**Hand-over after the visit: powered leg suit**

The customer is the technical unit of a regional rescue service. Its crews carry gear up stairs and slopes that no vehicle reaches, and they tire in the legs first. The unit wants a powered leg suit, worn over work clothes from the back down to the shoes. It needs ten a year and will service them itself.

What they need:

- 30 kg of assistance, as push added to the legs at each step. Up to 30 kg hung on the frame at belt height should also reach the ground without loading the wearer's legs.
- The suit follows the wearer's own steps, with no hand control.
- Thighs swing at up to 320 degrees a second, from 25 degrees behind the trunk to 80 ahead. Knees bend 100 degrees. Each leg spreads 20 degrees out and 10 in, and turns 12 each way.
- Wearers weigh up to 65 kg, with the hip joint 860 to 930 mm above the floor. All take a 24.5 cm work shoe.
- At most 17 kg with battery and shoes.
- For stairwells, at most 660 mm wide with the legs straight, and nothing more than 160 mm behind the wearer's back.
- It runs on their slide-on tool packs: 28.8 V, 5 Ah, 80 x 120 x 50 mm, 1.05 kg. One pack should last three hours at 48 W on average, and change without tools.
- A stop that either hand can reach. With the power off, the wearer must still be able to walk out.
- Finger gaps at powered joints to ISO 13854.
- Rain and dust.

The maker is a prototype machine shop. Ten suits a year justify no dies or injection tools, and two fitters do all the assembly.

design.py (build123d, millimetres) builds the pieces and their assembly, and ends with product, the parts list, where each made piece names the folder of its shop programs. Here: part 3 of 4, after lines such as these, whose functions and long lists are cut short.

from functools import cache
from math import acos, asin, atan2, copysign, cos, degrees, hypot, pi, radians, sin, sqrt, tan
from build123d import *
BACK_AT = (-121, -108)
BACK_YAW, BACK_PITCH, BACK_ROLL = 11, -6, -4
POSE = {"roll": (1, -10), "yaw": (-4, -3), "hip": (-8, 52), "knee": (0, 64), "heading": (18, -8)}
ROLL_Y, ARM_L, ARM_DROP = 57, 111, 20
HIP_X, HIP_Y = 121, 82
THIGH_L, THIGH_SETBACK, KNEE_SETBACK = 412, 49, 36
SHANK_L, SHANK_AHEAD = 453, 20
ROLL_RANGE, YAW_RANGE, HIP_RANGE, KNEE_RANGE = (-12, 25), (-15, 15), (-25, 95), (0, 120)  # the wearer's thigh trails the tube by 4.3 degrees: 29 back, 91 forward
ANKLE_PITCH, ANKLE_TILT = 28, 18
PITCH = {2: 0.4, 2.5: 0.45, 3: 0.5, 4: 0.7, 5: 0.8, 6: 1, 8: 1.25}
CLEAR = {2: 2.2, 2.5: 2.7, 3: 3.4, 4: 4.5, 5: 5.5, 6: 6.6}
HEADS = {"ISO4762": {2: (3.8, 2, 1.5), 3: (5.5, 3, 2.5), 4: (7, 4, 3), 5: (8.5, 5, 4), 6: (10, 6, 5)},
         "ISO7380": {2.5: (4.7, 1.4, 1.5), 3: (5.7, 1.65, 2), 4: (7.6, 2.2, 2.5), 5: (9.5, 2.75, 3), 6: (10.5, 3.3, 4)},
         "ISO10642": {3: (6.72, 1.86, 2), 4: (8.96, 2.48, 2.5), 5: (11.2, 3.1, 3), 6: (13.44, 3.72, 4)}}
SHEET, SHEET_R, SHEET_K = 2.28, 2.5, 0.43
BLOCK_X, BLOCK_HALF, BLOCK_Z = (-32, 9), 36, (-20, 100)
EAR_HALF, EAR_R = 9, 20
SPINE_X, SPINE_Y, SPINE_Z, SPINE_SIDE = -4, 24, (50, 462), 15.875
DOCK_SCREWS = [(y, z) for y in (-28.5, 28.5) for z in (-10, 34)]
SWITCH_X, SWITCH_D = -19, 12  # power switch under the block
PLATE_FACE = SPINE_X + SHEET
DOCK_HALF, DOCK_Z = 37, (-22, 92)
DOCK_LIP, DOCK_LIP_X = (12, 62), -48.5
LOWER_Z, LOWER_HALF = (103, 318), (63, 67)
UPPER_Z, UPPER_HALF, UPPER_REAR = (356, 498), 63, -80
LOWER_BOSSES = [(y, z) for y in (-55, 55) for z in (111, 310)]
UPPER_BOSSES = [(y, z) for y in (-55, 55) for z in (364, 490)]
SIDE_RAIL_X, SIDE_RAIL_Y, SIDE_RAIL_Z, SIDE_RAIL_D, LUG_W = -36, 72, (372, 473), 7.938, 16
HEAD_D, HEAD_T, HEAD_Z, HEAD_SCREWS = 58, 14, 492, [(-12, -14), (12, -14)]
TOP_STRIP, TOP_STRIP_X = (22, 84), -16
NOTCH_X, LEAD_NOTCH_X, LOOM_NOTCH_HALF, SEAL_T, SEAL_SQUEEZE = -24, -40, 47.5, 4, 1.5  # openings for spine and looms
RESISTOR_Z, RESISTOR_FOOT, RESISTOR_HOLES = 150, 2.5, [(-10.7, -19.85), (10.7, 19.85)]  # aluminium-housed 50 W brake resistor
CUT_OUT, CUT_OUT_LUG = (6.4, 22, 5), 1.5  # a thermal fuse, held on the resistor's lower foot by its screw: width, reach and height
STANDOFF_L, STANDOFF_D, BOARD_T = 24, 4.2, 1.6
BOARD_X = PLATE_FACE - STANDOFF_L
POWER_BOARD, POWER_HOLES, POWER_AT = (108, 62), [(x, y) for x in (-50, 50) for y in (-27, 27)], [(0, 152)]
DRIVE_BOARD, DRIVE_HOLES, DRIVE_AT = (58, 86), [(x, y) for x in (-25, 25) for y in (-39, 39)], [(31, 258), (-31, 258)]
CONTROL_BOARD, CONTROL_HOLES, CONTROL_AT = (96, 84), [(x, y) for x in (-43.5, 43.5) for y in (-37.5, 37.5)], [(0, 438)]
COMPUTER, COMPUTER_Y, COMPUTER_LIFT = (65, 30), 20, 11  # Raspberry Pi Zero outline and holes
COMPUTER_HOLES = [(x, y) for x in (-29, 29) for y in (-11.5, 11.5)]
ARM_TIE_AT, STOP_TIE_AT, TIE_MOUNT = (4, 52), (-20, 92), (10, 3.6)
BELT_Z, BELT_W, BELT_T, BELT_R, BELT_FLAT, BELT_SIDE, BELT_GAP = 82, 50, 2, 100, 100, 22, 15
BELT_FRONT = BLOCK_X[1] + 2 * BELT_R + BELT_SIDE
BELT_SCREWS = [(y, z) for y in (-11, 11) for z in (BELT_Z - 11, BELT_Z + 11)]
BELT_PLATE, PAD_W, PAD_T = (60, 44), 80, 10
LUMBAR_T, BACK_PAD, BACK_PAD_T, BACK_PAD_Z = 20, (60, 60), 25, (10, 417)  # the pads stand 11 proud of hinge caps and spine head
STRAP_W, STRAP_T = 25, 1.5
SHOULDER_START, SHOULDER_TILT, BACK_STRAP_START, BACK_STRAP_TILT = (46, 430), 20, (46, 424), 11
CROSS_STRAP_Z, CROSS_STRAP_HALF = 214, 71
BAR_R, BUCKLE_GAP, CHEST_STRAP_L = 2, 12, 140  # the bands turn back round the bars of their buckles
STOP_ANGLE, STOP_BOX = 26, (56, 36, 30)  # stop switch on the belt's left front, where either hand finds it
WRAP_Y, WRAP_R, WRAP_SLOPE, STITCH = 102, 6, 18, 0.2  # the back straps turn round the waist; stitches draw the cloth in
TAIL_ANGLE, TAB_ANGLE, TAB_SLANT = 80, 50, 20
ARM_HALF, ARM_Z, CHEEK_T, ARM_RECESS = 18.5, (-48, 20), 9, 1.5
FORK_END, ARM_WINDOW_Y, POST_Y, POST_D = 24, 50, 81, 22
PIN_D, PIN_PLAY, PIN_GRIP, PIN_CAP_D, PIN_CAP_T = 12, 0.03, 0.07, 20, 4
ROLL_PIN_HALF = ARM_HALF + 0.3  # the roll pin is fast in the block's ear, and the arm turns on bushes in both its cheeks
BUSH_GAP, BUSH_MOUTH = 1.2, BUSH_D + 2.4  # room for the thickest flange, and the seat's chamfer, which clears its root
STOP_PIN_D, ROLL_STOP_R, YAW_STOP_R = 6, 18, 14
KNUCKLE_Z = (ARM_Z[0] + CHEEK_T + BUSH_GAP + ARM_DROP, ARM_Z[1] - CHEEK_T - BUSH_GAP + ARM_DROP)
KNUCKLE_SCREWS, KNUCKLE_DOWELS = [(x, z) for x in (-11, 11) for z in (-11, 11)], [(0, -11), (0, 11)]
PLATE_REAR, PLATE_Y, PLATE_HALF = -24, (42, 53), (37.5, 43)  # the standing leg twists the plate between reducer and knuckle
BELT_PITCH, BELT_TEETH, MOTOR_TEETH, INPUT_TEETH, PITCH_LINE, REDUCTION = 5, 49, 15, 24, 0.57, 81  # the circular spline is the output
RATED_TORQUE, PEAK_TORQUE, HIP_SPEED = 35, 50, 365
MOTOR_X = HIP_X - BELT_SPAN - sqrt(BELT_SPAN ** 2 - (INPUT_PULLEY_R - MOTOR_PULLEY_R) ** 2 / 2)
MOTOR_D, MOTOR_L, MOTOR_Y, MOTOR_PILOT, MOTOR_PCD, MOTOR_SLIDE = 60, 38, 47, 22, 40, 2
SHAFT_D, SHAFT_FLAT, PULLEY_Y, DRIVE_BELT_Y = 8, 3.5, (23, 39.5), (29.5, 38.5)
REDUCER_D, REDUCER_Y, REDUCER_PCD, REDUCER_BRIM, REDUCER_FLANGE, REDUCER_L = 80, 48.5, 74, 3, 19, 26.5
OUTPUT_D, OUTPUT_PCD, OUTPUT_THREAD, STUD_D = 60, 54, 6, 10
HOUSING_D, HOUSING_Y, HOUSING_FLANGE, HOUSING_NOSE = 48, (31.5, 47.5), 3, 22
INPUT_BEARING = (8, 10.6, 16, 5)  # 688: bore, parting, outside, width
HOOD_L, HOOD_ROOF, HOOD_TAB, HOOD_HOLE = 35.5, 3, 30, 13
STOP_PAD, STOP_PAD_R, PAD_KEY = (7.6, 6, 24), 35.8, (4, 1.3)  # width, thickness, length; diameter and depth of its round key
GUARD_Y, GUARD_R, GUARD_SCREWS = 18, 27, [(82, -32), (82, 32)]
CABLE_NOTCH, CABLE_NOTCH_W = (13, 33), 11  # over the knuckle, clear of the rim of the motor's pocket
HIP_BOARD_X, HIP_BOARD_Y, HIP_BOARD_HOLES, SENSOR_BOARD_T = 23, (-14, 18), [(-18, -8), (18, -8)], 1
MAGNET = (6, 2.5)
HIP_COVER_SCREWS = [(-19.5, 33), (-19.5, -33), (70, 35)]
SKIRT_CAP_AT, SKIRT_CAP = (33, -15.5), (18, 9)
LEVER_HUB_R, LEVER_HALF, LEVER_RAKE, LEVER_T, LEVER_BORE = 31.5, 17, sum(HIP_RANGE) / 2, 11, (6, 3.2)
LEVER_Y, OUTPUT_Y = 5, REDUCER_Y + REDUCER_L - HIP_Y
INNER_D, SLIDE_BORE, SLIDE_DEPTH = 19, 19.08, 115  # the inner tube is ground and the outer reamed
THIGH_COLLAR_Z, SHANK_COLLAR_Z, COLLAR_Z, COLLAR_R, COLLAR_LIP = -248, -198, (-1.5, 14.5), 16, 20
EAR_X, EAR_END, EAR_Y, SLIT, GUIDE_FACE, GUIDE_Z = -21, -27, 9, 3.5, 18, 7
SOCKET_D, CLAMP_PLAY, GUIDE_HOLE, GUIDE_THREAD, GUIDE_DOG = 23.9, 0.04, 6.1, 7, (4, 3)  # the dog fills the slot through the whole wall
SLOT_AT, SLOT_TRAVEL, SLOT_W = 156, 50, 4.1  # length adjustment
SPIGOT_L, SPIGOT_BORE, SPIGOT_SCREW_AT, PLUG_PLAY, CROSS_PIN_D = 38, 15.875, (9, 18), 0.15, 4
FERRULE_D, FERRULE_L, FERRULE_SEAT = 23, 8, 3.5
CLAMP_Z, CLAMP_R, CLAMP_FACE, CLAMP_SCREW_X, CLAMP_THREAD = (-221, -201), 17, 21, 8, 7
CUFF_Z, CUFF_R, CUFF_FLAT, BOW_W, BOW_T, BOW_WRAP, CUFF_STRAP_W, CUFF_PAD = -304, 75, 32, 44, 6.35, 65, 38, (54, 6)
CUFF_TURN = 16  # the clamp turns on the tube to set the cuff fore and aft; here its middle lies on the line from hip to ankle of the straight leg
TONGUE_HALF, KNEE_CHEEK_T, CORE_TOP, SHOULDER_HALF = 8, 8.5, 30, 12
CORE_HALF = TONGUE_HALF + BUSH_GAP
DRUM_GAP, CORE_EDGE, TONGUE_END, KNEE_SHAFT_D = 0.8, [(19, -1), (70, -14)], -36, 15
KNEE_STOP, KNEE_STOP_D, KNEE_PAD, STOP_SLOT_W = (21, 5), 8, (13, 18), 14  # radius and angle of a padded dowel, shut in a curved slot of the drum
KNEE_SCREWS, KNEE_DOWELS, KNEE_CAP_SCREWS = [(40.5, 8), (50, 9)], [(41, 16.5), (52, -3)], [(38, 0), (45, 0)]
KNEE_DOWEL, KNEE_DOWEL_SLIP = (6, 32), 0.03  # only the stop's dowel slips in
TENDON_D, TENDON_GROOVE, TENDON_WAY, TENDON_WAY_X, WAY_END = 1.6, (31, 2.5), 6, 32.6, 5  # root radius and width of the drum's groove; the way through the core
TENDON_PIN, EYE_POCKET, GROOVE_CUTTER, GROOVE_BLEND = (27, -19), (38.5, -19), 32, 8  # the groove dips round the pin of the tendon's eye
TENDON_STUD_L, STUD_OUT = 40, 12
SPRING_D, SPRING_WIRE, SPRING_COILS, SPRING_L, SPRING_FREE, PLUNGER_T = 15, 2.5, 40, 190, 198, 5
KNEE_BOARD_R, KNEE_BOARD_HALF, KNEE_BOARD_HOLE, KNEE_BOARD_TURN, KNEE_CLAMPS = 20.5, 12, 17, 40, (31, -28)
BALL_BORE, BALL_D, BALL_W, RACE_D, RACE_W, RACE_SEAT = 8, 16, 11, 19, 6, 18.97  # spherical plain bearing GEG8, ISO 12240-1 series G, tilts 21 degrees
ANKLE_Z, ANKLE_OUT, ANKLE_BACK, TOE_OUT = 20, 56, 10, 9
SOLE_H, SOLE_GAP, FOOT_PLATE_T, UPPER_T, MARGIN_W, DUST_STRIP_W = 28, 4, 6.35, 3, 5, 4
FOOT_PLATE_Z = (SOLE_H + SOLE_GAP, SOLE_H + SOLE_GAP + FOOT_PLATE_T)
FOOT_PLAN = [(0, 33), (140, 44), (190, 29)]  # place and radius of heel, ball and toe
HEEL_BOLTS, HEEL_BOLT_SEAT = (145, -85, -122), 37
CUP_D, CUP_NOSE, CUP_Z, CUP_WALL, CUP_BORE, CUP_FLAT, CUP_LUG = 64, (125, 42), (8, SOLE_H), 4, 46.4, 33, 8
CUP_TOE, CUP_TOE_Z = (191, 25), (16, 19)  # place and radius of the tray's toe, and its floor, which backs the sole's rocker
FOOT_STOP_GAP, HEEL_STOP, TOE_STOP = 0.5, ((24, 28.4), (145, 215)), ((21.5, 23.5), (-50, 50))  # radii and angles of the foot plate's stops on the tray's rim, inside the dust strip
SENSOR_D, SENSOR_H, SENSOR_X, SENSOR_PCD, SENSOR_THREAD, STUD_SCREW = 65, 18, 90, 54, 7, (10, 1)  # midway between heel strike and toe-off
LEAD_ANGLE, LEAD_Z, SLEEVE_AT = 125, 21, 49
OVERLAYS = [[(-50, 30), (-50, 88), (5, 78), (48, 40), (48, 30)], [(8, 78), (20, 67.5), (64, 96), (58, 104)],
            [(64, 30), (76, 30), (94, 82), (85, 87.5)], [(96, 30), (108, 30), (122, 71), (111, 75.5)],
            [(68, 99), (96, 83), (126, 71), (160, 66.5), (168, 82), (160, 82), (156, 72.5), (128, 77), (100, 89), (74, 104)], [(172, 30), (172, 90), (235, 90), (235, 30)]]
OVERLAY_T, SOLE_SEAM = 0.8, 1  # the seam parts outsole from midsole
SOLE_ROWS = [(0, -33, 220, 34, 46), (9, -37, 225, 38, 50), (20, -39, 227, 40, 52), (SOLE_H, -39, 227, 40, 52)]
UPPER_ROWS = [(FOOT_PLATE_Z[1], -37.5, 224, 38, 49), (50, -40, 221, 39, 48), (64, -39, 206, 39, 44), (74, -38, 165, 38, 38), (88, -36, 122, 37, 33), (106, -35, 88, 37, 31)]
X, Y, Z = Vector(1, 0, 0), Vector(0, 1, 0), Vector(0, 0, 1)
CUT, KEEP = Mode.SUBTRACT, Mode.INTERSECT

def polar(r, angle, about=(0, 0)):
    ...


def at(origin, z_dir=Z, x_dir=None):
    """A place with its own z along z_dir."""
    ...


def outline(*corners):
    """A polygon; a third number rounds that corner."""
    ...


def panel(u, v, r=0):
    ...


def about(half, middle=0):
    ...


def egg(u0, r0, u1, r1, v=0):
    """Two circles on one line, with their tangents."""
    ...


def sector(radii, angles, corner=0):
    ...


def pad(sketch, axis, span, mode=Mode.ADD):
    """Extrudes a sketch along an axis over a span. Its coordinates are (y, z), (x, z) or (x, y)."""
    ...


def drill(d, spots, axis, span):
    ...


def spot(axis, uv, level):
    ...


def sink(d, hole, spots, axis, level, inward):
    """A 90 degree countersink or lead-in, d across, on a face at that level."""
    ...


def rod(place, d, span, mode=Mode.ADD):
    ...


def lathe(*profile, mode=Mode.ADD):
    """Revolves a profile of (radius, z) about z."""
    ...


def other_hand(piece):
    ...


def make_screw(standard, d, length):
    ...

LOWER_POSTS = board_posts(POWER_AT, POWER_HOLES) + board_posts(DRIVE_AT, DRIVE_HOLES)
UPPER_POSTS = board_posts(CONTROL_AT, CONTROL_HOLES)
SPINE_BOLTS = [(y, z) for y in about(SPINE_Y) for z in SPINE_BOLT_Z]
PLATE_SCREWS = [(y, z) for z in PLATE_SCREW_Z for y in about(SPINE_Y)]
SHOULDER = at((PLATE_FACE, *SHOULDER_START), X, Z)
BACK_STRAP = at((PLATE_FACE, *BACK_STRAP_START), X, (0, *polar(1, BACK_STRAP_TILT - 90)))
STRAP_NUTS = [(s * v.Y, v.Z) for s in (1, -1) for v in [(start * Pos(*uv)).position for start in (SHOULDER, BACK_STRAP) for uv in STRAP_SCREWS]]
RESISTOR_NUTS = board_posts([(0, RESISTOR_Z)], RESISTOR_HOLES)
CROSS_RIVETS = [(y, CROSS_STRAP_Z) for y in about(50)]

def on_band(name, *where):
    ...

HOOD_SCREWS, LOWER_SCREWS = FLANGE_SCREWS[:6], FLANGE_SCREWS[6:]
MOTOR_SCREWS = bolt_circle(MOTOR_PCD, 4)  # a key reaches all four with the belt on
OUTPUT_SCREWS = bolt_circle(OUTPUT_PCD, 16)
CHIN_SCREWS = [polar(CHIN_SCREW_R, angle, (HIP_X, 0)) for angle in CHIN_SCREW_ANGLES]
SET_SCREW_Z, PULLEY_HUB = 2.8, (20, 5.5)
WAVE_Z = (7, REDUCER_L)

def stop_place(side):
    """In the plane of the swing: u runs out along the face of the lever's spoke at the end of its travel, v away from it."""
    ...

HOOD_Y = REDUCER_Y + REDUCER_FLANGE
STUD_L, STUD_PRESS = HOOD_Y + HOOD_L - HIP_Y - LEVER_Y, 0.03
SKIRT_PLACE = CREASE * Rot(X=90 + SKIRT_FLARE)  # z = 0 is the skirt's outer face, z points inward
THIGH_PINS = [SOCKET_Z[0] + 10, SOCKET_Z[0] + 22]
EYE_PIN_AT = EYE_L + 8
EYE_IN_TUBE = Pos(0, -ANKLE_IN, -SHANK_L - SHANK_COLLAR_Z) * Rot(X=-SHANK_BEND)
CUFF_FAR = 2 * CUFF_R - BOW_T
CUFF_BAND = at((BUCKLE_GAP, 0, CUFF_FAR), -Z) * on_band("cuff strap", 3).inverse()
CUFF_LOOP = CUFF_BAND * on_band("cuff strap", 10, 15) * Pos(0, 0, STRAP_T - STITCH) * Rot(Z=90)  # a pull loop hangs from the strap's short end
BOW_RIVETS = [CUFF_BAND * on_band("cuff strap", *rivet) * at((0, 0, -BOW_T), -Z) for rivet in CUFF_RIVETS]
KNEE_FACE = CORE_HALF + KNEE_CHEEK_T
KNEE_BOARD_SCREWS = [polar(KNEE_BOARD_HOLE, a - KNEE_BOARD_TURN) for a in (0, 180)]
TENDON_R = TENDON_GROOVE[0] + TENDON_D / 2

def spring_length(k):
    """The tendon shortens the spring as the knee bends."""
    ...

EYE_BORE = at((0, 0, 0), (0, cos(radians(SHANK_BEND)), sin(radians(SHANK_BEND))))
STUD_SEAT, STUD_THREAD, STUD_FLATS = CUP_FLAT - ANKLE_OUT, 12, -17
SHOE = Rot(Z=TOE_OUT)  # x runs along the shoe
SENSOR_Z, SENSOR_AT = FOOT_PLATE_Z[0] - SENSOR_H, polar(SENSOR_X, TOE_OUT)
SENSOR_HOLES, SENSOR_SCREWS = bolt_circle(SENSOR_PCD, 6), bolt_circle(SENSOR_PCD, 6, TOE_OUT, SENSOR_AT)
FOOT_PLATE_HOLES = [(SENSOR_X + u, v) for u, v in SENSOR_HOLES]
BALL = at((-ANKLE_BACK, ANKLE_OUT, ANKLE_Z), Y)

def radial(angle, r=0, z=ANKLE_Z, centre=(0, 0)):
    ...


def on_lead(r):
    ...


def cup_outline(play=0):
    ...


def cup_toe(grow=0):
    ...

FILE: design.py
@cache
def make_left_heel_cup():
    """A tray bedded in the sole from heel to toe: the ankle stud stands in its lug, the force sensor on its floor."""
    with BuildPart() as p:
        pad(cup_outline(), "z", CUP_Z)
        pad(cup_toe(), "z", (CUP_TOE_Z[0], CUP_Z[1]))
        pad(cup_toe(-CUP_WALL), "z", (CUP_TOE_Z[1], CUP_Z[1]), CUT)
        pad(SHOE * egg(SENSOR_X, SENSOR_D / 2 + 1, CUP_NOSE[0], CUP_NOSE[1] - CUP_WALL), "z", (SENSOR_Z, CUP_Z[1]), CUT)
        pad(SHOE * egg(0, CUP_BORE / 2, SENSOR_X, SENSOR_D / 2 + 1), "z", (SENSOR_Z, CUP_Z[1]), CUT)
        pad(Pos(*SENSOR_AT) * Rot(Z=LEAD_ANGLE) * panel((0, CUP_D), about(3.5)), "z", (LEAD_Z - 4, CUP_Z[1]), CUT)
        drill(CLEAR[4], SENSOR_SCREWS, "z", (CUP_Z[0], SENSOR_Z))
        sink(HEADS["ISO10642"][4][0], CLEAR[4], SENSOR_SCREWS, "z", CUP_Z[0], 1)
        rod(BALL, STUD_SCREW[0], (-ANKLE_OUT, 0), CUT)
        for angle in HEEL_BOLTS:
            rod(radial(angle), 5, (0, CUP_D), CUT)
        for x, stop in ((0, HEEL_STOP), (CUP_TOE[0], TOE_STOP)):
            pad(SHOE * Pos(x, 0) * sector(*stop), "z", (CUP_Z[1], FOOT_PLATE_Z[0] - FOOT_STOP_GAP))
    return p.part


def make_right_heel_cup():
    return other_hand(make_left_heel_cup())


def make_sole_sensor():
    r, seam = SENSOR_D / 2, SENSOR_H - 5
    with BuildPart() as p:
        lathe((0, 0), (r, 0), (r, seam), (r - 1, seam), (r - 1, seam + 1), (r, seam + 1), (r, SENSOR_H), (0, SENSOR_H))
        drill(4, SENSOR_HOLES, "z", (0, SENSOR_THREAD))
        drill(4, SENSOR_HOLES, "z", (SENSOR_H, SENSOR_H - SENSOR_THREAD))
    return p.part


def last(row, inset=0):
    """The shoe's plan at one height; the toe leans to the inner side."""
    z, heel, toe, narrow, wide = row
    heel, toe, narrow, wide = heel + inset, toe - inset, narrow - inset, wide - inset
    side = [(0.72 * heel, 0.7 * narrow, 0), (0, narrow, 0), (0.3 * toe, 0.8 * narrow + 0.2 * wide, 1), (0.62 * toe, wide, 0), (0.9 * toe, 0.68 * wide, -3)]
    with BuildSketch(Plane.XY.offset(z).rotated((0, 0, TOE_OUT))) as s:
        with BuildLine():
            Spline((heel, 0), *[(x, lean - y) for x, y, lean in side], (toe, -4), *[(x, lean + y) for x, y, lean in reversed(side)], periodic=True)
        make_face()
    return s.sketch


@cache
def make_left_shoe_sole():
    with BuildPart() as tread:
        pad(outline((150, 0), (235, 14), (235, -1), (150, -1)), "y", about(70))
        pad(outline((40, -1), (43, 5), (75, 5), (100, -1)), "y", about(70))
        for x in (-20, -2, 16, 108, 124, 140):
            pad(panel((x, x + 4), (-1, 2.5)), "y", about(70))
    with BuildPart() as seam:
        extrude(last(SOLE_ROWS[1], -3), amount=SOLE_SEAM, dir=Z)
        extrude(last(SOLE_ROWS[1], SOLE_SEAM), amount=SOLE_SEAM, dir=Z, mode=CUT)
    with BuildPart() as p:
        loft([last(row) for row in SOLE_ROWS])
        add(seam.part, mode=CUT)
        add(tread.part, rotation=(0, 0, TOE_OUT), mode=CUT)
        pad(cup_outline(0.1), "z", (CUP_Z[0], SOLE_H), CUT)
        pad(cup_toe(0.1), "z", (CUP_TOE_Z[0], SOLE_H), CUT)
        pad(panel(about(7.2, -ANKLE_BACK), (ANKLE_Z - 7.2, SOLE_H + 10), 7), "y", (0, 70), CUT)
        rod(on_lead(0), 6, (0, 90), CUT)
        for angle in HEEL_BOLTS:
            rod(radial(angle), CLEAR[5], (0, 70), CUT)
            rod(radial(angle), 11, (HEEL_BOLT_SEAT, 70), CUT)
    return p.part


def make_right_shoe_sole():
    return other_hand(make_left_shoe_sole())


@cache
def make_left_shoe_upper():
    low, top = FOOT_PLATE_Z
    with BuildSketch() as patches:
        add([outline(*corners) for corners in OVERLAYS])
    with BuildPart() as overlays:
        loft([last(row, -OVERLAY_T) for row in UPPER_ROWS])
        extrude(SHOE * (Plane.XZ * patches.sketch), amount=70, both=True, mode=KEEP)
    with BuildPart() as p:
        loft([last(row) for row in UPPER_ROWS])
        add(overlays.part)
        for x, z, half in ((150, 77.5, 17), (133, 83, 18), (118, 89, 18), (105, 95, 17), (94, 101, 16)):  # laces
            rod(SHOE * at((x - 3, -3, z), Y), 5, about(half))
        loft([last(row, UPPER_T) for row in UPPER_ROWS], mode=CUT)
        rod(SHOE * at((22, 0, 172), Y), 150, about(60), CUT)  # the collar dips under the ankle bones
        extrude(last((low, *SOLE_ROWS[-1][1:])), amount=top - low, dir=Z)  # the welt, round the foot plate
        extrude(last(UPPER_ROWS[0], UPPER_T / 2), amount=UPPER_T, dir=Z)  # the lasting margin, bonded on it
        pad(SHOE * foot_plate_outline(0.2), "z", FOOT_PLATE_Z, CUT)
        pad(SHOE * foot_plate_outline(-MARGIN_W), "z", (top, top + UPPER_T), CUT)
    return p.part


def make_right_shoe_upper():
    return other_hand(make_left_shoe_upper())


def foot_plate_outline(grow=0):
    with BuildSketch() as s:
        for (u0, r0), (u1, r1) in zip(FOOT_PLAN, FOOT_PLAN[1:]):
            add(egg(u0, r0 + grow, u1, r1 + grow))
    return s.sketch


def make_foot_plate():
    with BuildPart() as p:
        pad(foot_plate_outline(), "z", (0, FOOT_PLATE_T))
        drill(CLEAR[4], FOOT_PLATE_HOLES, "z", (0, FOOT_PLATE_T))
        sink(HEADS["ISO10642"][4][0], CLEAR[4], FOOT_PLATE_HOLES, "z", FOOT_PLATE_T, -1)
    return p.part


def make_insole():
    with BuildPart() as p:
        pad(foot_plate_outline(-MARGIN_W - 0.2), "z", (0, UPPER_T))
    return p.part


def make_dust_strip():
    """Soft foam, which keeps grit out of the gap under the foot plate."""
    with BuildPart() as p:
        pad(foot_plate_outline(), "z", (0, SOLE_GAP))
        pad(foot_plate_outline(-DUST_STRIP_W), "z", (0, SOLE_GAP), CUT)
    return p.part


# ======== Where the links stand ========

SIDES = ("left", "right")


def across(place, flat="x"):
    """The same place on the right leg, for a piece that is symmetric about its own x, y or z = 0."""
    p, flip = Plane(place), lambda v: Vector(v.X, -v.Y, v.Z)
    return at(flip(p.origin), flip(p.z_dir) * (-1 if flat == "z" else 1), flip(p.x_dir) * (-1 if flat == "x" else 1))


def leg_links(k):
    arm = Pos(0, ROLL_Y) * Rot(X=POSE["roll"][k])
    hip = arm * Pos(0, ARM_L, -ARM_DROP) * Rot(Z=POSE["yaw"][k])
    thigh = hip * Pos(HIP_X, HIP_Y) * Rot(Y=-POSE["hip"][k])
    knee = thigh * Pos(-THIGH_SETBACK - KNEE_SETBACK, 0, -THIGH_L)
    shank = knee * Rot(Y=POSE["knee"][k])
    calf = shank * Pos(SHANK_AHEAD, 0, SHANK_COLLAR_Z)
    return {"arm": arm, "hip": hip, "rotor": hip, "input": hip, "thigh": thigh, "knee": knee, "plunger": knee, "shank": shank, "calf": calf, "ankle": calf * Pos(EYE_IN_TUBE.position)}


LEAN = Rot(Z=BACK_YAW) * Rot(Y=BACK_PITCH) * Rot(X=BACK_ROLL)
BACK = Pos(*BACK_AT, ANKLE_Z - (LEAN * leg_links(0)["ankle"]).position.Z) * LEAN
LINKS = {"back": BACK}
for k, side in enumerate(SIDES):
    LINKS.update({f"{side} {link}": BACK * (across(place, "y") if k else place) for link, place in leg_links(k).items()})
    hand = -1 if k else 1
    LINKS[f"{side} foot"] = Pos(LINKS[f"{side} ankle"].position) * Rot(Z=POSE["heading"][k] - hand * TOE_OUT) * Pos(ANKLE_BACK, -hand * ANKLE_OUT, -ANKLE_Z)


def back(*places):
    return [("back", BACK * place) for place in places]


def back_pair(*places, flat="x"):
    return back(*places, *[across(place, flat) for place in places])


def left(link, *places):
    return [(f"left {link}", LINKS[f"left {link}"] * place) for place in places]


def right(link, *places, flat="y"):
    return [(f"right {link}", LINKS[f"right {link}"] * across(place, flat)) for place in places]


def legs(link, *places, flat="x"):
    return left(link, *places) + right(link, *places, flat=flat)


def facing(axis, level, spots, way):
    return [at(spot(axis, uv, level), {"x": X, "y": Y, "z": Z}[axis] * way) for uv in spots]


def on_belt(angle, top):
    """Hanging from the outside of the belt's rear corner."""
    outward = Vector(-cos(radians(angle)), sin(radians(angle)), 0)
    return at(Vector(BLOCK_X[1] + BELT_R, BELT_FLAT / 2, top) + outward * (BELT_R - STITCH), outward, -Z)


def board_places(middles):
    return [at((BOARD_X, y, z), -X, -Y) for y, z in middles]


def on_axis(x, y, way=1):
    return at((x, y, 0), Y * way)


CONTROL = board_places(CONTROL_AT)[0]
SPACERS = [CONTROL * Pos(x, y + COMPUTER_Y, BOARD_T) for x, y in COMPUTER_HOLES]
CHEST_BUCKLE = SHOULDER * on_band("shoulder strap", 9) * Pos(BUCKLE_GAP, 0)
STRAP_CLAMPS = [start * Pos(0, 0, STRAP_T) for start in (SHOULDER, BACK_STRAP)]
BELT_REAR_CORNER, BELT_FRONT_CORNER = ((BLOCK_X[1] + BELT_R + x, BELT_FLAT / 2) for x in (0, BELT_SIDE))
STOP = at((*polar(BELT_R, STOP_ANGLE, BELT_FRONT_CORNER), BELT_Z), (*polar(1, STOP_ANGLE), 0), -Z)
RESISTOR = at((SPINE_X, 0, RESISTOR_Z), -X, -Y)
THERMAL_FUSE = RESISTOR * Pos(*RESISTOR_HOLES[0], RESISTOR_FOOT)
HIP_BOARD = at((HIP_X, HOOD_Y + HOOD_L + 0.5, 0), Y, -X)
KNEE_BOARD = at((0, -KNEE_FACE - 0.3, 0), -Y, spot("y", polar(1, -KNEE_BOARD_TURN), 0))
THIGH_COLLAR, SHANK_COLLAR = Pos(-THIGH_SETBACK, 0, THIGH_COLLAR_Z), Rot(X=180)
ON_THIGH = Pos(-THIGH_SETBACK, 0) * Rot(Z=CUFF_TURN)
CLAMP = ON_THIGH * Pos(0, 0, sum(CLAMP_Z) / 2)

CUFF = ON_THIGH * at((0, -CLAMP_FACE, CUFF_Z), -Y)
ROLL_PIN_ENDS = [at((s * ROLL_PIN_HALF, ROLL_Y, 0), X * s) for s in (1, -1)]
YAW_PIN_ENDS = [at((0, ARM_L, z), Z * s) for z, s in zip(ARM_Z, (-1, 1))]
KNEE_BUSHES = on_axis(0, CORE_HALF, -1), on_axis(0, -CORE_HALF)
SPRING_SEAT = CORE_TOP + SPIGOT_L
KNEE_STOP_AT = at(spot("y", polar(*KNEE_STOP), 0), Y)


def stop_pad_place(side):
    face, away = (Vector(spot("y", stop_place(side)(STOP_PAD_R, v), 0)) for v in (0, 1))
    return at(face + Vector(HIP_X, HIP_Y + LEVER_Y + LEVER_T - STOP_PAD[2] / 2, 0), Y, away - face)


def on_spigots(*places):
    upper, lower = Pos(KNEE_SETBACK, 0, CORE_TOP), Pos(SHANK_AHEAD, 0, TONGUE_END) * Rot(X=180)
    return legs("knee", *[upper * p for p in places], flat="y") + legs("shank", *[lower * p for p in places], flat="y")


def on_springs(z):
    return [copy for k, side in enumerate((left, right)) for copy in side("plunger", Pos(KNEE_SETBACK, 0, SPRING_SEAT + spring_length(k) + z))]


# ======== The pieces: what each is made of or bought as, and its copies ========

AL6061, AL7075, AL5052, STAINLESS, HARD_STEEL = "aluminium 6061-T6", "aluminium 7075-T6", "aluminium 5052-H32", "stainless steel 303", "bearing steel 100Cr6"
ALLOY_STEEL = "alloy steel 42CrMo4"
RED, RED_METAL, GREY, BLACK, BRIGHT = "#9c1c26 paint", "#b42a3a anodised aluminium", "#77757a paint", "#1f2023 anodised aluminium", "aluminium"
RED_WEB, BLACK_WEB = "#e0161e fabric", "#1e1f22 fabric"
PIECES, COPIES = {}, {}


def made(name, material, finish, places, **more):
    PIECES[name], COPIES[name] = {"folder": name.lower().replace(" ", "_"), "material": material, "finish": finish, **more}, places


def bought(name, as_what, places, **more):
    PIECES[name], COPIES[name] = {"bought": as_what, **more}, places


def thread(d, start, end, male=False, pitch=None):
    return {"male": male, "d": d, "pitch": pitch or PITCH[d], "from": list(start), "to": list(end)}


made("Waist block", AL7075, BLACK, back(Pos()))
made("Spine bar", AL6061, BLACK, back(*[Pos(SPINE_X - SPINE_SIDE / 2, y) for y in about(SPINE_Y)]))
made("Lower plate", AL5052, BLACK, back(Pos()))
made("Upper plate", AL5052, BRIGHT, back(Pos()))
made("Side rail", STAINLESS, "stainless steel", back(*[Pos(SIDE_RAIL_X, y, SIDE_RAIL_Z[0]) for y in about(SIDE_RAIL_Y)]))
made("Spine head", AL6061, BRIGHT, back(at((PLATE_FACE, 0, HEAD_Z), X)))
made("Lower cover", "PETG", RED, back(Pos()))
made("Upper cover", "PETG", RED, back(Pos()))
made("Battery dock", "ABS", "black plastic", back(Pos()))
made("Top strip", AL5052, BRIGHT, back(Pos(TOP_STRIP_X, 0, UPPER_Z[1])))
made("Dock lip", AL5052, BRIGHT, back(Pos(DOCK_LIP_X, 0, DOCK_Z[1])))
made("Spine seal", "foam", "black foam", back(Pos(0, 0, LOWER_Z[1] - SEAL_T)))
made("Power board", "FR4", "green", back(*board_places(POWER_AT)))
made("Drive board", "FR4", "green", back(*board_places(DRIVE_AT)))
made("Control board", "FR4", "green", back(CONTROL))
bought("Battery", "slide-on lithium-ion tool battery 28.8 V 5 Ah, 40 A, with protection circuit and thermistor", back(Pos()), finish="#26262a plastic", material="PC-ABS", grams=1050)
bought("Battery terminal", "blade terminal block for tool battery, 30 A", back(Pos()), finish="black plastic", material="PA6-GF30", grams=10)
STOP_SWITCH = "emergency stop switch in a box with belt clip, 2 NC, 250 V 3 A, twist release"
bought("Stop box", STOP_SWITCH, back(STOP), finish="#e0b400 plastic", material="PC", grams=40)
bought("Stop button", STOP_SWITCH, back(STOP * Pos(0, 0, STOP_BOX[2])), finish="#d01818 plastic", material="PC", grams=6)
bought("Brake resistor", "aluminium-housed wirewound resistor 15 ohm, size HS50", back(RESISTOR), finish="#b8963c anodised aluminium", material=AL6061, grams=32)
bought("Resistor nut", "CLINCH M3", back(*facing("x", PLATE_FACE, RESISTOR_NUTS, 1)))
bought("Resistor screw", "ISO7380 M3x6", back(RESISTOR * Pos(*RESISTOR_HOLES[1], RESISTOR_FOOT)))
bought("Thermal fuse", "thermal fuse 72 C, 60 V DC 5 A, insulated, in a lug for M3", back(THERMAL_FUSE), finish="brass", material="brass C260", grams=3)
bought("Fuse screw", "ISO7380 M3x8", back(THERMAL_FUSE * Pos(0, 0, CUT_OUT_LUG)))
bought("Power switch", "latching push switch 12 mm, 36 V 2 A", back(at((SWITCH_X, 0, BLOCK_Z[0]), -Z)), finish="stainless steel", grams=9, threads=[thread(SWITCH_D, (0, 0, 0), (0, 0, -10), True, 0.75)])
bought("Computer", "single-board computer 65 x 30, 5 V 2 W", back(CONTROL * Pos(0, COMPUTER_Y, BOARD_T + COMPUTER_LIFT)), finish="#1d6b3a plastic", material="FR4", grams=12)
bought("Spacer", "hexagon spacer M2.5x11, brass", back(*SPACERS), finish="brass", grams=1, threads=[thread(2.5, (0, 0, 0), (0, 0, COMPUTER_LIFT))])
bought("Spacer screw", "ISO7380 M2.5x5", back(*[p * Pos(0, 0, -BOARD_T) * Rot(X=180) for p in SPACERS], *[p * Pos(0, 0, COMPUTER_LIFT + 1.4) for p in SPACERS]))
bought("Tie mount", "adhesive cable tie mount 10 x 10", back(at(spot("y", STOP_TIE_AT, BLOCK_HALF), Y)) + legs("arm", Pos(*ARM_TIE_AT, ARM_Z[1] - ARM_RECESS)),
       finish="black plastic", material="PA6", grams=0.3)
bought("Spine bolt", "ISO4762 M5x25", back(*facing("x", SPINE_X - SPINE_SIDE, SPINE_BOLTS, -1)))
bought("Plate screw", "ISO7380 M4x10", back(*facing("x", PLATE_FACE, PLATE_SCREWS, 1)))
bought("Standoff", f"STANDOFF M3x{STANDOFF_L}", back(*facing("x", PLATE_FACE, LOWER_POSTS + UPPER_POSTS, -1)))
bought("Board screw", "ISO7380 M3x6", back(*facing("x", BOARD_X - BOARD_T, LOWER_POSTS + UPPER_POSTS, -1)))
bought("Rail screw", "ISO7380 M4x10", back(*[at((SIDE_RAIL_X, y, z + s * SHEET), Z * s) for z, s in zip(SIDE_RAIL_Z, (-1, 1)) for y in about(SIDE_RAIL_Y)]), finish="stainless steel")
bought("Head screw", "ISO7380 M4x10", back(*facing("x", SPINE_X, [(y, HEAD_Z + z) for y, z in HEAD_SCREWS], -1)))
bought("Dock screw", "ISO4762 M4x16", back(*facing("x", BLOCK_X[0] - 8, DOCK_SCREWS, -1)))
bought("Back insert", "INSERT M3x6", back(*facing("x", SPINE_X, LOWER_BOSSES + UPPER_BOSSES, 1)))
bought("Back cover screw", "ISO7380 M3x8", back(*facing("x", PLATE_FACE, LOWER_BOSSES + UPPER_BOSSES, 1)))

made("Waist belt", "fabric", BLACK_WEB, back(at((BELT_FRONT, BELT_GAP, BELT_Z), -X, Y) * on_band("waist belt", 2).inverse()))
made("Hip pad", "foam", "black foam", back_pair(at((BLOCK_X[1] + BELT_T, BELT_FLAT / 2 - 16, BELT_Z), X, Y), flat="y"))
made("Belt plate", AL5052, BLACK, back(at((BLOCK_X[1] + BELT_T, 0, BELT_Z), X)))
made("Lumbar pad", "foam", "black foam", back(at((BLOCK_X[1] + BELT_T + SHEET, 0, BELT_Z), X)))
made("Back pad", "foam", "black foam", back(*[at((x, 0, z), X) for x, z in zip((BLOCK_X[1], PLATE_FACE), BACK_PAD_Z)]))
made("Left shoulder strap", "fabric", RED_WEB, back(SHOULDER))
made("Right shoulder strap", "fabric", RED_WEB, back(across(SHOULDER, "y")))
made("Chest strap", "fabric", RED_WEB, back_pair(CHEST_BUCKLE * Pos(BUCKLE_GAP + CHEST_STRAP_L, 0) * Rot(Z=180), flat="y"))
made("Strap clamp", AL5052, BLACK, back_pair(*STRAP_CLAMPS, flat="y"))
made("Left back strap", "fabric", RED_WEB, back(Pos()))
made("Right back strap", "fabric", RED_WEB, back(Pos()))
made("Cross strap", "fabric", BLACK_WEB, back(at((PLATE_FACE, -CROSS_STRAP_HALF, CROSS_STRAP_Z), X)))
made("Belt tail", "fabric", "#39414f fabric", back_pair(on_belt(TAIL_ANGLE, BELT_Z + PAD_W / 2), flat="y"))
made("Belt tab", "fabric", BLACK_WEB, back_pair(on_belt(TAB_ANGLE, BELT_Z - 12) * Rot(Z=-TAB_SLANT), flat="y"))
bought("Belt buckle", "adjustable side-release buckle 50 mm", back(at((BELT_FRONT - BELT_T, 0, BELT_Z), X)), finish="black plastic", material="acetal (POM)", grams=28)
bought("Chest buckle", "adjustable side-release buckle 25 mm", back_pair(CHEST_BUCKLE * Pos(0, 0, STRAP_T) * Rot(X=180)), finish="black plastic", material="acetal (POM)", grams=9)
bought("Strap slider", "webbing cross slider 25 mm", back_pair(BACK_STRAP * Pos((BACK_STRAP_START[1] - CROSS_STRAP_Z) / cos(radians(BACK_STRAP_TILT)), 0), flat="y"), finish="black plastic", material="acetal (POM)", grams=5)
bought("Belt screw", "ISO7380 M4x12", back(*facing("x", BLOCK_X[1] + BELT_T + SHEET, BELT_SCREWS, 1)))
bought("Strap rivet", "RIVET 4x3.8", back(*facing("x", SPINE_X, CROSS_RIVETS, -1)))
bought("Strap nut", "CLINCH M4", back(*facing("x", SPINE_X, STRAP_NUTS, -1)))
bought("Strap screw", "ISO7380 M4x8", back(*facing("x", PLATE_FACE + STRAP_T + SHEET, STRAP_NUTS, 1)))

made("Roll arm", AL7075, BLACK, legs("arm", Pos()))
made("Arm post", AL6061, BLACK, legs("arm", Pos(0, POST_Y, ARM_Z[0] + CHEEK_T)))
made("Roll pin", STAINLESS, "stainless steel", back_pair(at((0, ROLL_Y, 0), X)))
made("Yaw pin", STAINLESS, "stainless steel", legs("arm", at((0, ARM_L, sum(ARM_Z) / 2), -Z)))
made("Pin cap", STAINLESS, "stainless steel", back_pair(*ROLL_PIN_ENDS) + legs("arm", *YAW_PIN_ENDS))
bought("Hinge bush", "PTFE-lined flanged plain bush ISO 3547, 12x14x9",
       legs("arm", *[at((s * (EAR_HALF + BUSH_GAP), 0, 0), X * -s) for s in (1, -1)]) + legs("hip", *[at((0, 0, z), Z * s) for z, s in zip(KNUCKLE_Z, (-1, 1))])
       + left("knee", *KNEE_BUSHES) + right("knee", *KNEE_BUSHES[::-1]), finish="bronze", material="phosphor bronze", grams=4)
bought("Cap screw", "ISO10642 M6x12", [(body, place * Pos(0, 0, PIN_CAP_T)) for body, place in COPIES["Pin cap"]], finish="stainless steel")
bought("Post screw", "ISO10642 M6x20", legs("arm", at((0, POST_Y, ARM_Z[0]), -Z)))
bought("Roll stop pin", "hardened dowel pin ISO 8734 6x35", legs("arm", at((1 - ARM_HALF, ROLL_STOP_R, 0), X)), material=HARD_STEEL, finish="blackened steel", grams=7.7)
bought("Yaw stop pin", "hardened dowel pin ISO 8734 6x16", legs("arm", at((0, ARM_L - YAW_STOP_R, ARM_Z[0] + 16), -Z)), material=HARD_STEEL, finish="steel", grams=3.5)

made("Yaw knuckle", AL7075, BLACK, legs("hip", Pos()))
made("Hip plate", AL7075, BLACK, legs("hip", Pos(), flat="z"))
made("Input housing", AL7075, BRIGHT, legs("hip", on_axis(HIP_X, HOUSING_Y[0])))
made("Input shaft", STAINLESS, "stainless steel", legs("input", on_axis(HIP_X, PULLEY_Y[0]), flat="y"))
made("Input pulley", AL7075, BRIGHT, legs("input", on_axis(HIP_X, PULLEY_Y[0]), flat="y"))
made("Belt guard", "ABS", "black plastic", legs("hip", Pos(), flat="z"))
made("Left lever guard", "ABS", "black plastic", left("hip", Pos()))
made("Right lever guard", "ABS", "black plastic", right("hip", Pos()))
made("Stop hood", AL7075, BLACK, legs("hip", Pos(HIP_X, HOOD_Y)))
# The pads of hip and knee are urethane rubber of 95 Shore A
made("Stop pad", "rubber", "black rubber", legs("hip", stop_pad_place(1), stop_pad_place(-1), flat="y"))
made("Hip board", "FR4", "green", legs("hip", HIP_BOARD))
made("Left hip cover", "PETG", GREY, left("hip", Pos()))
made("Right hip cover", "PETG", GREY, right("hip", Pos()))
made("Skirt cap", "ABS", RED, legs("hip", SKIRT_PLACE * Pos(*SKIRT_CAP_AT) * Rot(X=180)))
MOTOR = "flat brushless motor 60 mm, inner rotor, 28 V 330 W, 0.4 N m, 8000 rpm, with open-collector Hall sensors and encoder, and thermistor"
REDUCER = "strain wave reducer unit size 17, hat type, 80:1, 35 N m, with crossed roller output bearing (124 N m tilting moment) and seals"
bought("Motor stator", MOTOR, legs("hip", on_axis(MOTOR_X, MOTOR_Y)), finish="steel", grams=365, threads=[thread(4, (*uv, 0), (*uv, 7)) for uv in MOTOR_SCREWS])
bought("Motor rotor", MOTOR, legs("rotor", on_axis(MOTOR_X, MOTOR_Y) * Rot(Z=90), flat="y"), finish="steel", grams=105)
bought("Motor pulley", "timing pulley HTD 5M, 15 teeth, 9 mm, flanged, bore 8", legs("rotor", on_axis(MOTOR_X, PULLEY_Y[0]) * Rot(Z=90), flat="y"), finish=BRIGHT, material=AL6061, grams=14,
       threads=[thread(3, (9.5, 0, SET_SCREW_Z), (SHAFT_D / 2, 0, SET_SCREW_Z))])
bought("Drive belt", "timing belt HTD 245-5M-9", legs("hip", Pos(0, sum(DRIVE_BELT_Y) / 2), flat="y"), finish="black rubber", material="rubber CR", grams=9)
bought("Flexspline", REDUCER, legs("hip", on_axis(HIP_X, REDUCER_Y)), finish="steel", grams=65)
bought("Output bearing", REDUCER, legs("hip", on_axis(HIP_X, REDUCER_Y)), finish="blackened steel", grams=235)
bought("Circular spline", REDUCER, legs("thigh", on_axis(0, REDUCER_Y - HIP_Y)), finish="blackened steel", grams=205,
       threads=[thread(3, (*uv, REDUCER_L), (*uv, REDUCER_L - OUTPUT_THREAD)) for uv in OUTPUT_SCREWS])
bought("Wave generator", REDUCER, legs("input", on_axis(HIP_X, REDUCER_Y), flat="y"), finish="steel", grams=75)
INPUT_BEARINGS = on_axis(HIP_X, HOUSING_Y[0] + INPUT_BEARING[3], -1), on_axis(HIP_X, HOUSING_Y[1] - INPUT_BEARING[3])
bought("Input outer ring", "BEARING 688", legs("hip", *INPUT_BEARINGS))
bought("Input inner ring", "BEARING 688", legs("input", *INPUT_BEARINGS))
bought("Set screw", "ISO4026 M3x6", legs("rotor", at((MOTOR_X, PULLEY_Y[0] + SET_SCREW_Z, -SHAFT_FLAT - 6), -Z)) + legs("input", at((HIP_X + SHAFT_FLAT + 6, PULLEY_Y[0] + SET_SCREW_Z, 0), X)))
bought("Shaft washer", "ISO7089 M4", legs("input", on_axis(HIP_X, REDUCER_Y + WAVE_Z[1])))
bought("Shaft screw", "ISO7380 M4x8", legs("input", on_axis(HIP_X, REDUCER_Y + WAVE_Z[1] + 0.8)))
bought("Loom grommet", "split grommet 8 x 11 x 11", legs("hip", at(spot("y", CABLE_NOTCH, sum(PLATE_Y) / 2), Y)), finish="black rubber", material="rubber EPDM", grams=0.9)
bought("Knuckle dowel", "ISO2338 5x14", legs("hip", *facing("y", PLATE_Y[0] - 7, KNUCKLE_DOWELS, 1)))
bought("Knuckle screw", "ISO4762 M6x22", legs("hip", *facing("y", PLATE_Y[1], KNUCKLE_SCREWS, 1)))
bought("Motor screw", "ISO7380 M4x10", legs("hip", *facing("y", PLATE_Y[0], [(MOTOR_X + u, v) for u, v in MOTOR_SCREWS], -1)))
bought("Flange screw", "ISO4762 M3x25", legs("hip", *facing("y", HOOD_Y, [(HIP_X + u, v) for u, v in LOWER_SCREWS], 1)))
bought("Hood screw", "ISO4762 M3x60", legs("hip", *facing("y", HOOD_Y + HOOD_L, [(HIP_X + u, v) for u, v in HOOD_SCREWS], 1)))
bought("Guard screw", "ISO7380 M3x8", legs("hip", *facing("y", PLATE_Y[0] - 3, GUARD_SCREWS + CHIN_SCREWS, -1)))
bought("Hip board washer", "NYLON M3", legs("hip", *[HIP_BOARD * Pos(*uv, -0.5) for uv in HIP_BOARD_HOLES]))
bought("Hip board screw", "ISO7380 M3x5", legs("hip", *[HIP_BOARD * Pos(*uv, SENSOR_BOARD_T) for uv in HIP_BOARD_HOLES]))
bought("Hip insert", "INSERT M3x6", legs("hip", *facing("y", PLATE_Y[1], HIP_COVER_SCREWS, -1)))
bought("Hip cover screw", "ISO7380 M3x16", legs("hip", *facing("y", PLATE_Y[0], HIP_COVER_SCREWS, -1)))

made("Left thigh lever", AL7075, RED_METAL, left("thigh", Pos()))
made("Right thigh lever", AL7075, RED_METAL, right("thigh", Pos()))
made("Magnet stud", AL7075, BRIGHT, legs("thigh", on_axis(0, LEVER_Y)))
made("Thigh tube", AL6061, RED_METAL, legs("thigh", Pos(-THIGH_SETBACK, 0), flat="y"))
made("Inner tube", ALLOY_STEEL, "zinc steel", on_spigots(Pos(0, 0, FERRULE_SEAT)))
made("Shank tube", AL6061, RED_METAL, legs("calf", Pos()))
made("Length collar", AL6061, BLACK, legs("thigh", THIGH_COLLAR, flat="y") + legs("calf", SHANK_COLLAR, flat="y"))
made("Cuff clamp", AL6061, BRIGHT, legs("thigh", CLAMP, flat="z"))
made("Cuff bow", AL6061, BRIGHT, legs("thigh", CUFF))
made("Cuff strap", "fabric", BLACK_WEB, legs("thigh", CUFF * CUFF_BAND, flat="y"))
made("Cuff loop", "fabric", RED_WEB, legs("thigh", CUFF * CUFF_LOOP, flat="y"))
made("Cuff pad", "foam", "#2b2f38 foam", legs("thigh", CUFF * at((CUFF_FLAT / 2 - 10, 0, CUFF_FAR - STRAP_T), -Z), flat="y"))
bought("Cuff buckle", "adjustable side-release buckle 38 mm", legs("thigh", CUFF * Pos(0, 0, CUFF_FAR - STRAP_T)), finish="black plastic", material="acetal (POM)", grams=14)
bought("Cam lever", "quick-release cam lever with M5 stud", legs("thigh", THIGH_COLLAR * at((EAR_X, EAR_Y, GUIDE_Z), Y, -Z), flat="y") + legs("calf", at((EAR_X, EAR_Y, -GUIDE_Z), Y), flat="y"),
       finish="blackened steel", grams=26, threads=[thread(5, (0, 0, -12), (0, 0, -2 * EAR_Y - 7), True)])
bought("Collar nut", "ISO7040 M5", legs("thigh", THIGH_COLLAR * at((EAR_X, -EAR_Y, GUIDE_Z), -Y)) + legs("calf", at((EAR_X, -EAR_Y, -GUIDE_Z), -Y)))
bought("Guide screw", "pan head screw with dog point DIN 922 M6x7", legs("thigh", THIGH_COLLAR * at((GUIDE_FACE, 0, GUIDE_Z), X)) + legs("calf", SHANK_COLLAR * at((GUIDE_FACE, 0, GUIDE_Z), X)),
       finish="blackened steel", grams=3, threads=[thread(6, (0, 0, 0), (0, 0, -GUIDE_THREAD), True)])
bought("Lever screw", "ISO4762 M3x25", legs("thigh", *facing("y", LEVER_Y + LEVER_T - LEVER_BORE[1], OUTPUT_SCREWS, 1)))
bought("Thigh pin", "spring pin ISO 8752 4x30", legs("thigh", *facing("y", 0, [(-THIGH_SETBACK, z) for z in THIGH_PINS], 1)), material="spring steel", finish="blackened steel", grams=2)
bought("Clamp screw", "ISO4762 M5x18", legs("thigh", CLAMP * at((EAR_X - 1, EAR_Y, 0), Y)), finish="stainless steel")
bought("Bow screw", "ISO10642 M5x12", legs("thigh", *[CLAMP * at((x, -CLAMP_FACE - BOW_T, 0), -Y) for x in about(CLAMP_SCREW_X)]))
bought("Cuff rivet", "RIVET 4x7.8", legs("thigh", *[CUFF * rivet for rivet in BOW_RIVETS]))
bought("Encoder magnet", "MAGNET 6x2.5", legs("thigh", on_axis(0, LEVER_Y + STUD_L - MAGNET[1])) + legs("shank", on_axis(0, MAGNET[1] + 0.3 - KNEE_FACE, -1)))

made("Knee core", ALLOY_STEEL, RED, left("knee", Pos()) + right("knee", Pos()))
made("Knee tongue", ALLOY_STEEL, RED, legs("shank", Pos(), flat="y"))
made("Knee pad", "rubber", "black rubber", left("knee", KNEE_STOP_AT) + right("knee", across(KNEE_STOP_AT)))
made("Knee ferrule", AL6061, RED_METAL, on_spigots(Pos()))
made("Left knee cheek", AL7075, RED_METAL, left("knee", Pos()) + right("knee", Pos()))
made("Right knee cheek", AL7075, RED_METAL, left("knee", Pos()) + right("knee", Pos()))
made("Knee shaft", STAINLESS, "stainless steel", legs("shank", on_axis(0, 0, -1)))
made("Left knee spring", "spring steel", "steel", left("knee", Pos(KNEE_SETBACK, 0, SPRING_SEAT)))
made("Right knee spring", "spring steel", "steel", right("knee", Pos(KNEE_SETBACK, 0, SPRING_SEAT)))
made("Spring plunger", "brass C360", "brass", on_springs(0))
bought("Tendon stud", "swaged stud terminal M4 for 1.6 mm cord", on_springs(PLUNGER_T), finish="stainless steel", grams=3.5,
       threads=[thread(4, (0, 0, STUD_OUT - 4), (0, 0, -17.5), True)])
bought("Tendon nut", "ISO10511 M4", COPIES["Tendon stud"])
bought("Tendon pin", "hardened dowel pin ISO 8734 4x16", legs("shank", *facing("y", -TONGUE_HALF, [TENDON_PIN], 1)), material=HARD_STEEL, finish="steel", grams=1.6)
made("Knee board", "FR4", "green", legs("knee", KNEE_BOARD))
made("Outer knee cap", "ABS", RED, legs("knee", on_axis(0, KNEE_FACE), flat="y"))
made("Left inner knee cap", "ABS", RED, left("knee", on_axis(0, -KNEE_FACE, -1)))
made("Right inner knee cap", "ABS", RED, right("knee", on_axis(0, -KNEE_FACE, -1)))
bought("Knee dowel", "hardened dowel pin ISO 8734 6x32", legs("knee", *facing("y", -KNEE_DOWEL[1] / 2, KNEE_DOWELS, 1)), material=HARD_STEEL, finish="steel", grams=7)
bought("Knee stop pin", "hardened dowel pin ISO 8734 8x32", legs("knee", KNEE_STOP_AT * Pos(0, 0, -KNEE_DOWEL[1] / 2)), material=HARD_STEEL, finish="steel", grams=12.5)
bought("Knee screw", "ISO10642 M4x16", legs("knee", *facing("y", KNEE_FACE, KNEE_SCREWS, 1), *facing("y", -KNEE_FACE, KNEE_SCREWS, -1)))
bought("Spigot screw", "ISO7380 M4x8", on_spigots(*[at((INNER_D / 2, 0, FERRULE_SEAT + z), X) for z in SPIGOT_SCREW_AT]))
bought("Knee board washer", "NYLON M2", legs("knee", *facing("y", -KNEE_FACE, KNEE_BOARD_SCREWS, -1)))
bought("Knee board screw", "ISO4762 M2x6", legs("knee", *facing("y", -KNEE_FACE - 0.3 - SENSOR_BOARD_T, KNEE_BOARD_SCREWS, -1)))
bought("Knee insert", "INSERT M3x6", legs("knee", *facing("y", KNEE_FACE, KNEE_CAP_SCREWS, -1)))
bought("Knee cap screw", "ISO4762 M3x45", legs("knee", *facing("y", -KNEE_FACE - 4, KNEE_CAP_SCREWS, -1)), finish="stainless steel")

made("Ankle eye", AL7075, RED_METAL, legs("calf", EYE_IN_TUBE))
made("Ankle stud", STAINLESS, "stainless steel", legs("foot", BALL), threads=[thread(10, (0, 0, STUD_SEAT - 1.5), (0, 0, STUD_SEAT - STUD_THREAD), True, 1)])
for side, hand, place in zip(("Left", "Right"), (1, -1), (left, right)):
    made(f"{side} heel cup", AL7075, BRIGHT, place("foot", Pos()), threads=[thread(10, *[(-ANKLE_BACK, hand * y, ANKLE_Z) for y in (CUP_FLAT, CUP_FLAT - STUD_THREAD)], pitch=1)])
    # A stock sole; the shoemaker who bonds the upper cuts its pocket and holes
    bought(f"{side} shoe sole", f"work shoe sole unit 24.5 cm, {side.lower()}, pocketed and drilled", place("foot", Pos()), finish="#3a3d40 rubber", material="TPU", grams=230)
    bought(f"{side} shoe upper", f"laced work shoe upper 24.5 cm with toe cap, {side.lower()}", place("foot", Pos()), finish="#19191b leather", material="leather", grams=240)
made("Foot plate", AL7075, BRIGHT, legs("foot", SHOE * Pos(0, 0, FOOT_PLATE_Z[0]), flat="y"))
made("Insole", "foam", "black foam", legs("foot", SHOE * Pos(0, 0, FOOT_PLATE_Z[1]), flat="y"))
made("Dust strip", "foam", "black foam", legs("foot", SHOE * Pos(0, 0, SOLE_H), flat="y"))
ANKLE_BEARING = "spherical plain bearing GEG8, 8x19x11, PTFE lined"
bought("Ankle race", ANKLE_BEARING, legs("calf", EYE_IN_TUBE * EYE_BORE), finish="steel", grams=5)
bought("Ankle ball", ANKLE_BEARING, legs("foot", BALL), finish="chrome", grams=7)
bought("Eye pin", "spring pin ISO 8752 4x22", legs("calf", EYE_IN_TUBE * at((0, 0, EYE_PIN_AT), X)), material="spring steel", finish="blackened steel", grams=1.5)
bought("Ankle washer", "ISO7089 M5", legs("foot", BALL * Pos(0, 0, BALL_W / 2)))
bought("Ankle screw", "ISO4762 M5x8", legs("foot", BALL * Pos(0, 0, BALL_W / 2 + 1)), finish="stainless steel")
bought("Heel washer", "ISO7089 M5", legs("foot", *[radial(a, HEEL_BOLT_SEAT) for a in HEEL_BOLTS]))
bought("Heel bolt", "ISO4762 M5x14", legs("foot", *[radial(a, HEEL_BOLT_SEAT + 1) for a in HEEL_BOLTS]), finish="stainless steel")
bought("Sole sensor", "six-axis force sensor 65 x 18, 3 kN, 120 N m, 5 V 0.3 W, RS-485", legs("foot", SHOE * Pos(SENSOR_X, 0, SENSOR_Z)), finish=BRIGHT, material=AL7075, grams=150,
       threads=[thread(4, (*uv, z), (*uv, z + SENSOR_THREAD * s)) for uv in SENSOR_HOLES for z, s in ((0, 1), (SENSOR_H, -1))])
bought("Heel sleeve", "split strain relief sleeve 3 x 6 x 14", legs("foot", on_lead(SLEEVE_AT)), finish="black rubber", material="rubber EPDM", grams=0.4)
bought("Sensor screw", "ISO10642 M4x12", legs("foot", *facing("z", CUP_Z[0], SENSOR_SCREWS, -1)))
bought("Foot plate screw", "ISO10642 M4x12", legs("foot", *facing("z", FOOT_PLATE_Z[1], SENSOR_SCREWS, 1)))


def copies(name, piece):
    return [place * piece for _, place in COPIES[name]]


def screws(name):
    standard, size = PIECES[name]["bought"].split(" M")
    return copies(name, make_screw(standard, *map(float, size.split("x"))))


def named(name, body=""):
    """The copies of a piece on the bodies whose name starts so."""
    return [f"{name}-{k}" for k, (on, _) in enumerate(COPIES[name], 1) if on.startswith(body)]


def one(name, body=""):
    return named(name, body)[0]


def point(body, *xyz):
    """A point of a link, given for the left leg, in the product's frame."""
    x, y, z = xyz
    return [round(v, 3) for v in (LINKS[body] * Pos(x, -y if body.startswith("right") else y, z)).position]


def way(body, *xyz):
    x, y, z = Vector(*xyz).normalized()
    return [round(v, 6) for v in (LINKS[body] * Pos(x, -y if body.startswith("right") else y, z)).position - LINKS[body].position]


def spin(body, *xyz):
    """An axis of turning: a mirrored leg turns the other way."""
    return [-v if body.startswith("right") else v for v in way(body, *xyz)]

# ======== Joints, joins and order of assembly ========

def leg_motion(k):
    side = SIDES[k]
    arm, hip, rotor, shaft, thigh, knee, plunger, shank, calf, foot = (f"{side} {link}" for link in "arm hip rotor input thigh knee plunger shank calf foot".split())
    Side, from_pose = side.capitalize(), lambda name, span: [v - POSE[name][k] for v in span]
    roll, yaw, pitch, flex = from_pose("roll", ROLL_RANGE), from_pose("yaw", YAW_RANGE), from_pose("hip", HIP_RANGE), from_pose("knee", KNEE_RANGE)
    thigh_slide = about(SLOT_TRAVEL / 2, SLOT_AT - (THIGH_COLLAR_Z + GUIDE_Z + THIGH_L - CORE_TOP - FERRULE_SEAT))
    shank_slide = about(SLOT_TRAVEL / 2, SLOT_AT - (TONGUE_END - FERRULE_SEAT - SHANK_COLLAR_Z + GUIDE_Z))
    pull = radians(TENDON_R)  # mm of spring for a degree of knee
    race = (LINKS[foot].inverse() * LINKS[calf]).y_axis.direction
    swing, cant = (round(degrees(asin(v))) for v in (race.X, race.Z))
    tilt, lean = (cant, swing) if k else (swing, -cant)  # where the ankle's ball stands square in its race

    def joint(name, kind, on, moves, where, axis, **more):
        return {"name": f"{side} {name}", "type": kind, "on": on, "moves": moves, "at": where, "axis": axis, **more}

    def stops(name, span, *pairs):
        return [{"joint": f"{side} {name}", "at": end, "between": list(pair)} for end, pair in zip(span, pairs * 2)]

    return {
        # "load" is the wearer, whose leg moves the free joints
        "joints": [
            joint("hip roll", "hinge", "back", arm, point(arm, 0, 0, 0), spin(arm, X), range=roll, holds_by="load", lifted=True),
            joint("hip yaw", "hinge", arm, hip, point(hip, 0, 0, 0), spin(hip, Z), range=yaw, holds_by="load", lifted=True),
            joint("hip pitch", "hinge", hip, thigh, point(thigh, 0, 0, 0), spin(hip, -Y), range=pitch, lifted=True),
            joint("wave generator", "hinge", hip, shaft, point(hip, HIP_X, PLATE_Y[0], 0), spin(hip, -Y)),
            joint("motor", "hinge", hip, rotor, point(hip, MOTOR_X, MOTOR_Y, 0), spin(hip, -Y)),
            joint("thigh length", "slide", thigh, knee, point(thigh, *THIGH_COLLAR.position), way(thigh, -Z), range=thigh_slide, holds_by=[one("Thigh tube", thigh), one("Inner tube", knee)], lifted=True),
            joint("knee", "hinge", knee, shank, point(knee, 0, 0, 0), spin(knee, Y), range=flex, holds_by="load", lifted=True),
            joint("knee spring", "slide", knee, plunger, point(knee, KNEE_SETBACK, 0, SPRING_SEAT + SPRING_L), way(knee, -Z), range=[pull * v for v in flex]),
            joint("shank length", "slide", shank, calf, point(calf, 0, 0, 0), way(calf, -Z), range=shank_slide, holds_by=[one("Shank tube", calf), one("Inner tube", shank)], lifted=True),
            joint("ankle", "ball", calf, foot, point(f"{side} ankle", 0, 0, 0), spin(foot, Y), holds_by="load", lifted=True,
                  range={"tilt": about(ANKLE_TILT, tilt), "lean": about(ANKLE_TILT, lean), "turn": about(ANKLE_PITCH)})],
        "stops": [
            *stops("hip roll", roll, (one("Roll stop pin", side), "Waist block-1")),
            *stops("hip yaw", yaw, (one("Yaw stop pin", side), one("Yaw knuckle", side))),
            *stops("hip pitch", pitch, *[(f"{Side} thigh lever-1", pad) for pad in named("Stop pad", hip)[::-1]]),
            *stops("thigh length", thigh_slide, (one("Guide screw", thigh), one("Inner tube", knee))),
            *stops("knee", flex, (one("Knee tongue", side), one("Knee pad", side))),
            *stops("shank length", shank_slide, (one("Guide screw", calf), one("Inner tube", shank)))],
        "couples": [
            {"follows": f"{side} wave generator", "drive": f"{side} hip pitch", "ratio": REDUCTION, "between": [one("Wave generator", side), one("Circular spline", side)], "unit": True},
            {"follows": f"{side} motor", "drive": f"{side} wave generator", "between": [one("Motor pulley", side), one("Input pulley", side)], "belt": one("Drive belt", side)},
            {"follows": f"{side} knee spring", "drive": f"{side} knee", "ratio": pull, "cable": True}],
        "springs": [{"copy": f"{Side} knee spring-1", "from": [knee, point(knee, KNEE_SETBACK, 0, SPRING_SEAT)], "to": [plunger, point(knee, KNEE_SETBACK, 0, SPRING_SEAT + spring_length(k))]}],
        # The knee's tendon: braided aramid cord of 2.5 kN, bought with its stud at one end and a soft spliced eye at the other. The eye is fed down through spring and core,
        # and pinned in the drum. From the drum's groove the cord runs straight to the stud, and touches nothing else
        "cables": [{"d": TENDON_D, "finish": "#c9b458 fabric", "through": [
            [shank, point(shank, *spot("y", polar(CROSS_PIN_D / 2, 75, TENDON_PIN), 0)), way(shank, *spot("y", polar(1, 75), 0))],
            [shank, point(shank, *spot("y", polar(TENDON_R, -5), 0)), way(shank, *spot("y", polar(1, 85), 0))], [knee, point(knee, TENDON_R, 0, 1), way(knee, Z)],
            [plunger, point(knee, KNEE_SETBACK, 0, SPRING_SEAT + spring_length(k) + PLUNGER_T + STUD_OUT - TENDON_STUD_L), way(knee, Z)]]}],
        "drives": [{"joint": f"{side} hip pitch", "by": [one("Motor stator", side), one("Motor rotor", side)], "rated": RATED_TORQUE, "peak": PEAK_TORQUE, "speed": HIP_SPEED, "brake": False}]}


def joined(kind, firsts, *seconds):
    """Joins each of the first copies to its share of the second."""
    return [[copy, seconds[k * len(seconds) // len(firsts)], kind] for k, copy in enumerate(firsts)]


def back_joins():
    posts, belt = named("Standoff"), "Waist belt-1"
    return [
        *joined("press", named("Roll pin"), "Waist block-1"),
        *joined("press", posts[:len(LOWER_POSTS)] + named("Resistor nut"), "Lower plate-1"), *joined("press", posts[len(LOWER_POSTS):] + named("Strap nut"), "Upper plate-1"),
        *joined("press", named("Back insert"), "Lower cover-1", "Upper cover-1"), ["Top strip-1", "Upper cover-1", "glue"], ["Spine seal-1", "Lower plate-1", "glue"],
        *joined("glue", ["Battery terminal-1", "Dock lip-1"], "Battery dock-1"), ["Battery-1", "Battery dock-1", "snap"],  # a sprung latch with a release button
        *joined("glue", named("Tie mount", "back"), "Waist block-1"), ["Lumbar pad-1", "Belt plate-1", "glue"], *joined("glue", named("Back pad"), "Waist block-1", "Upper plate-1"),
        *joined("glue", named("Hip pad"), belt), ["Stop box-1", belt, "clamp"],
        *joined("sew", named("Belt tail") + named("Belt tab") + named("Belt buckle") + named("Chest strap") + ["Left back strap-1", "Right back strap-1"], belt),
        *joined("sew", named("Chest buckle"), "Left shoulder strap-1", "Right shoulder strap-1"), *joined("sew", named("Strap slider"), "Cross strap-1")]
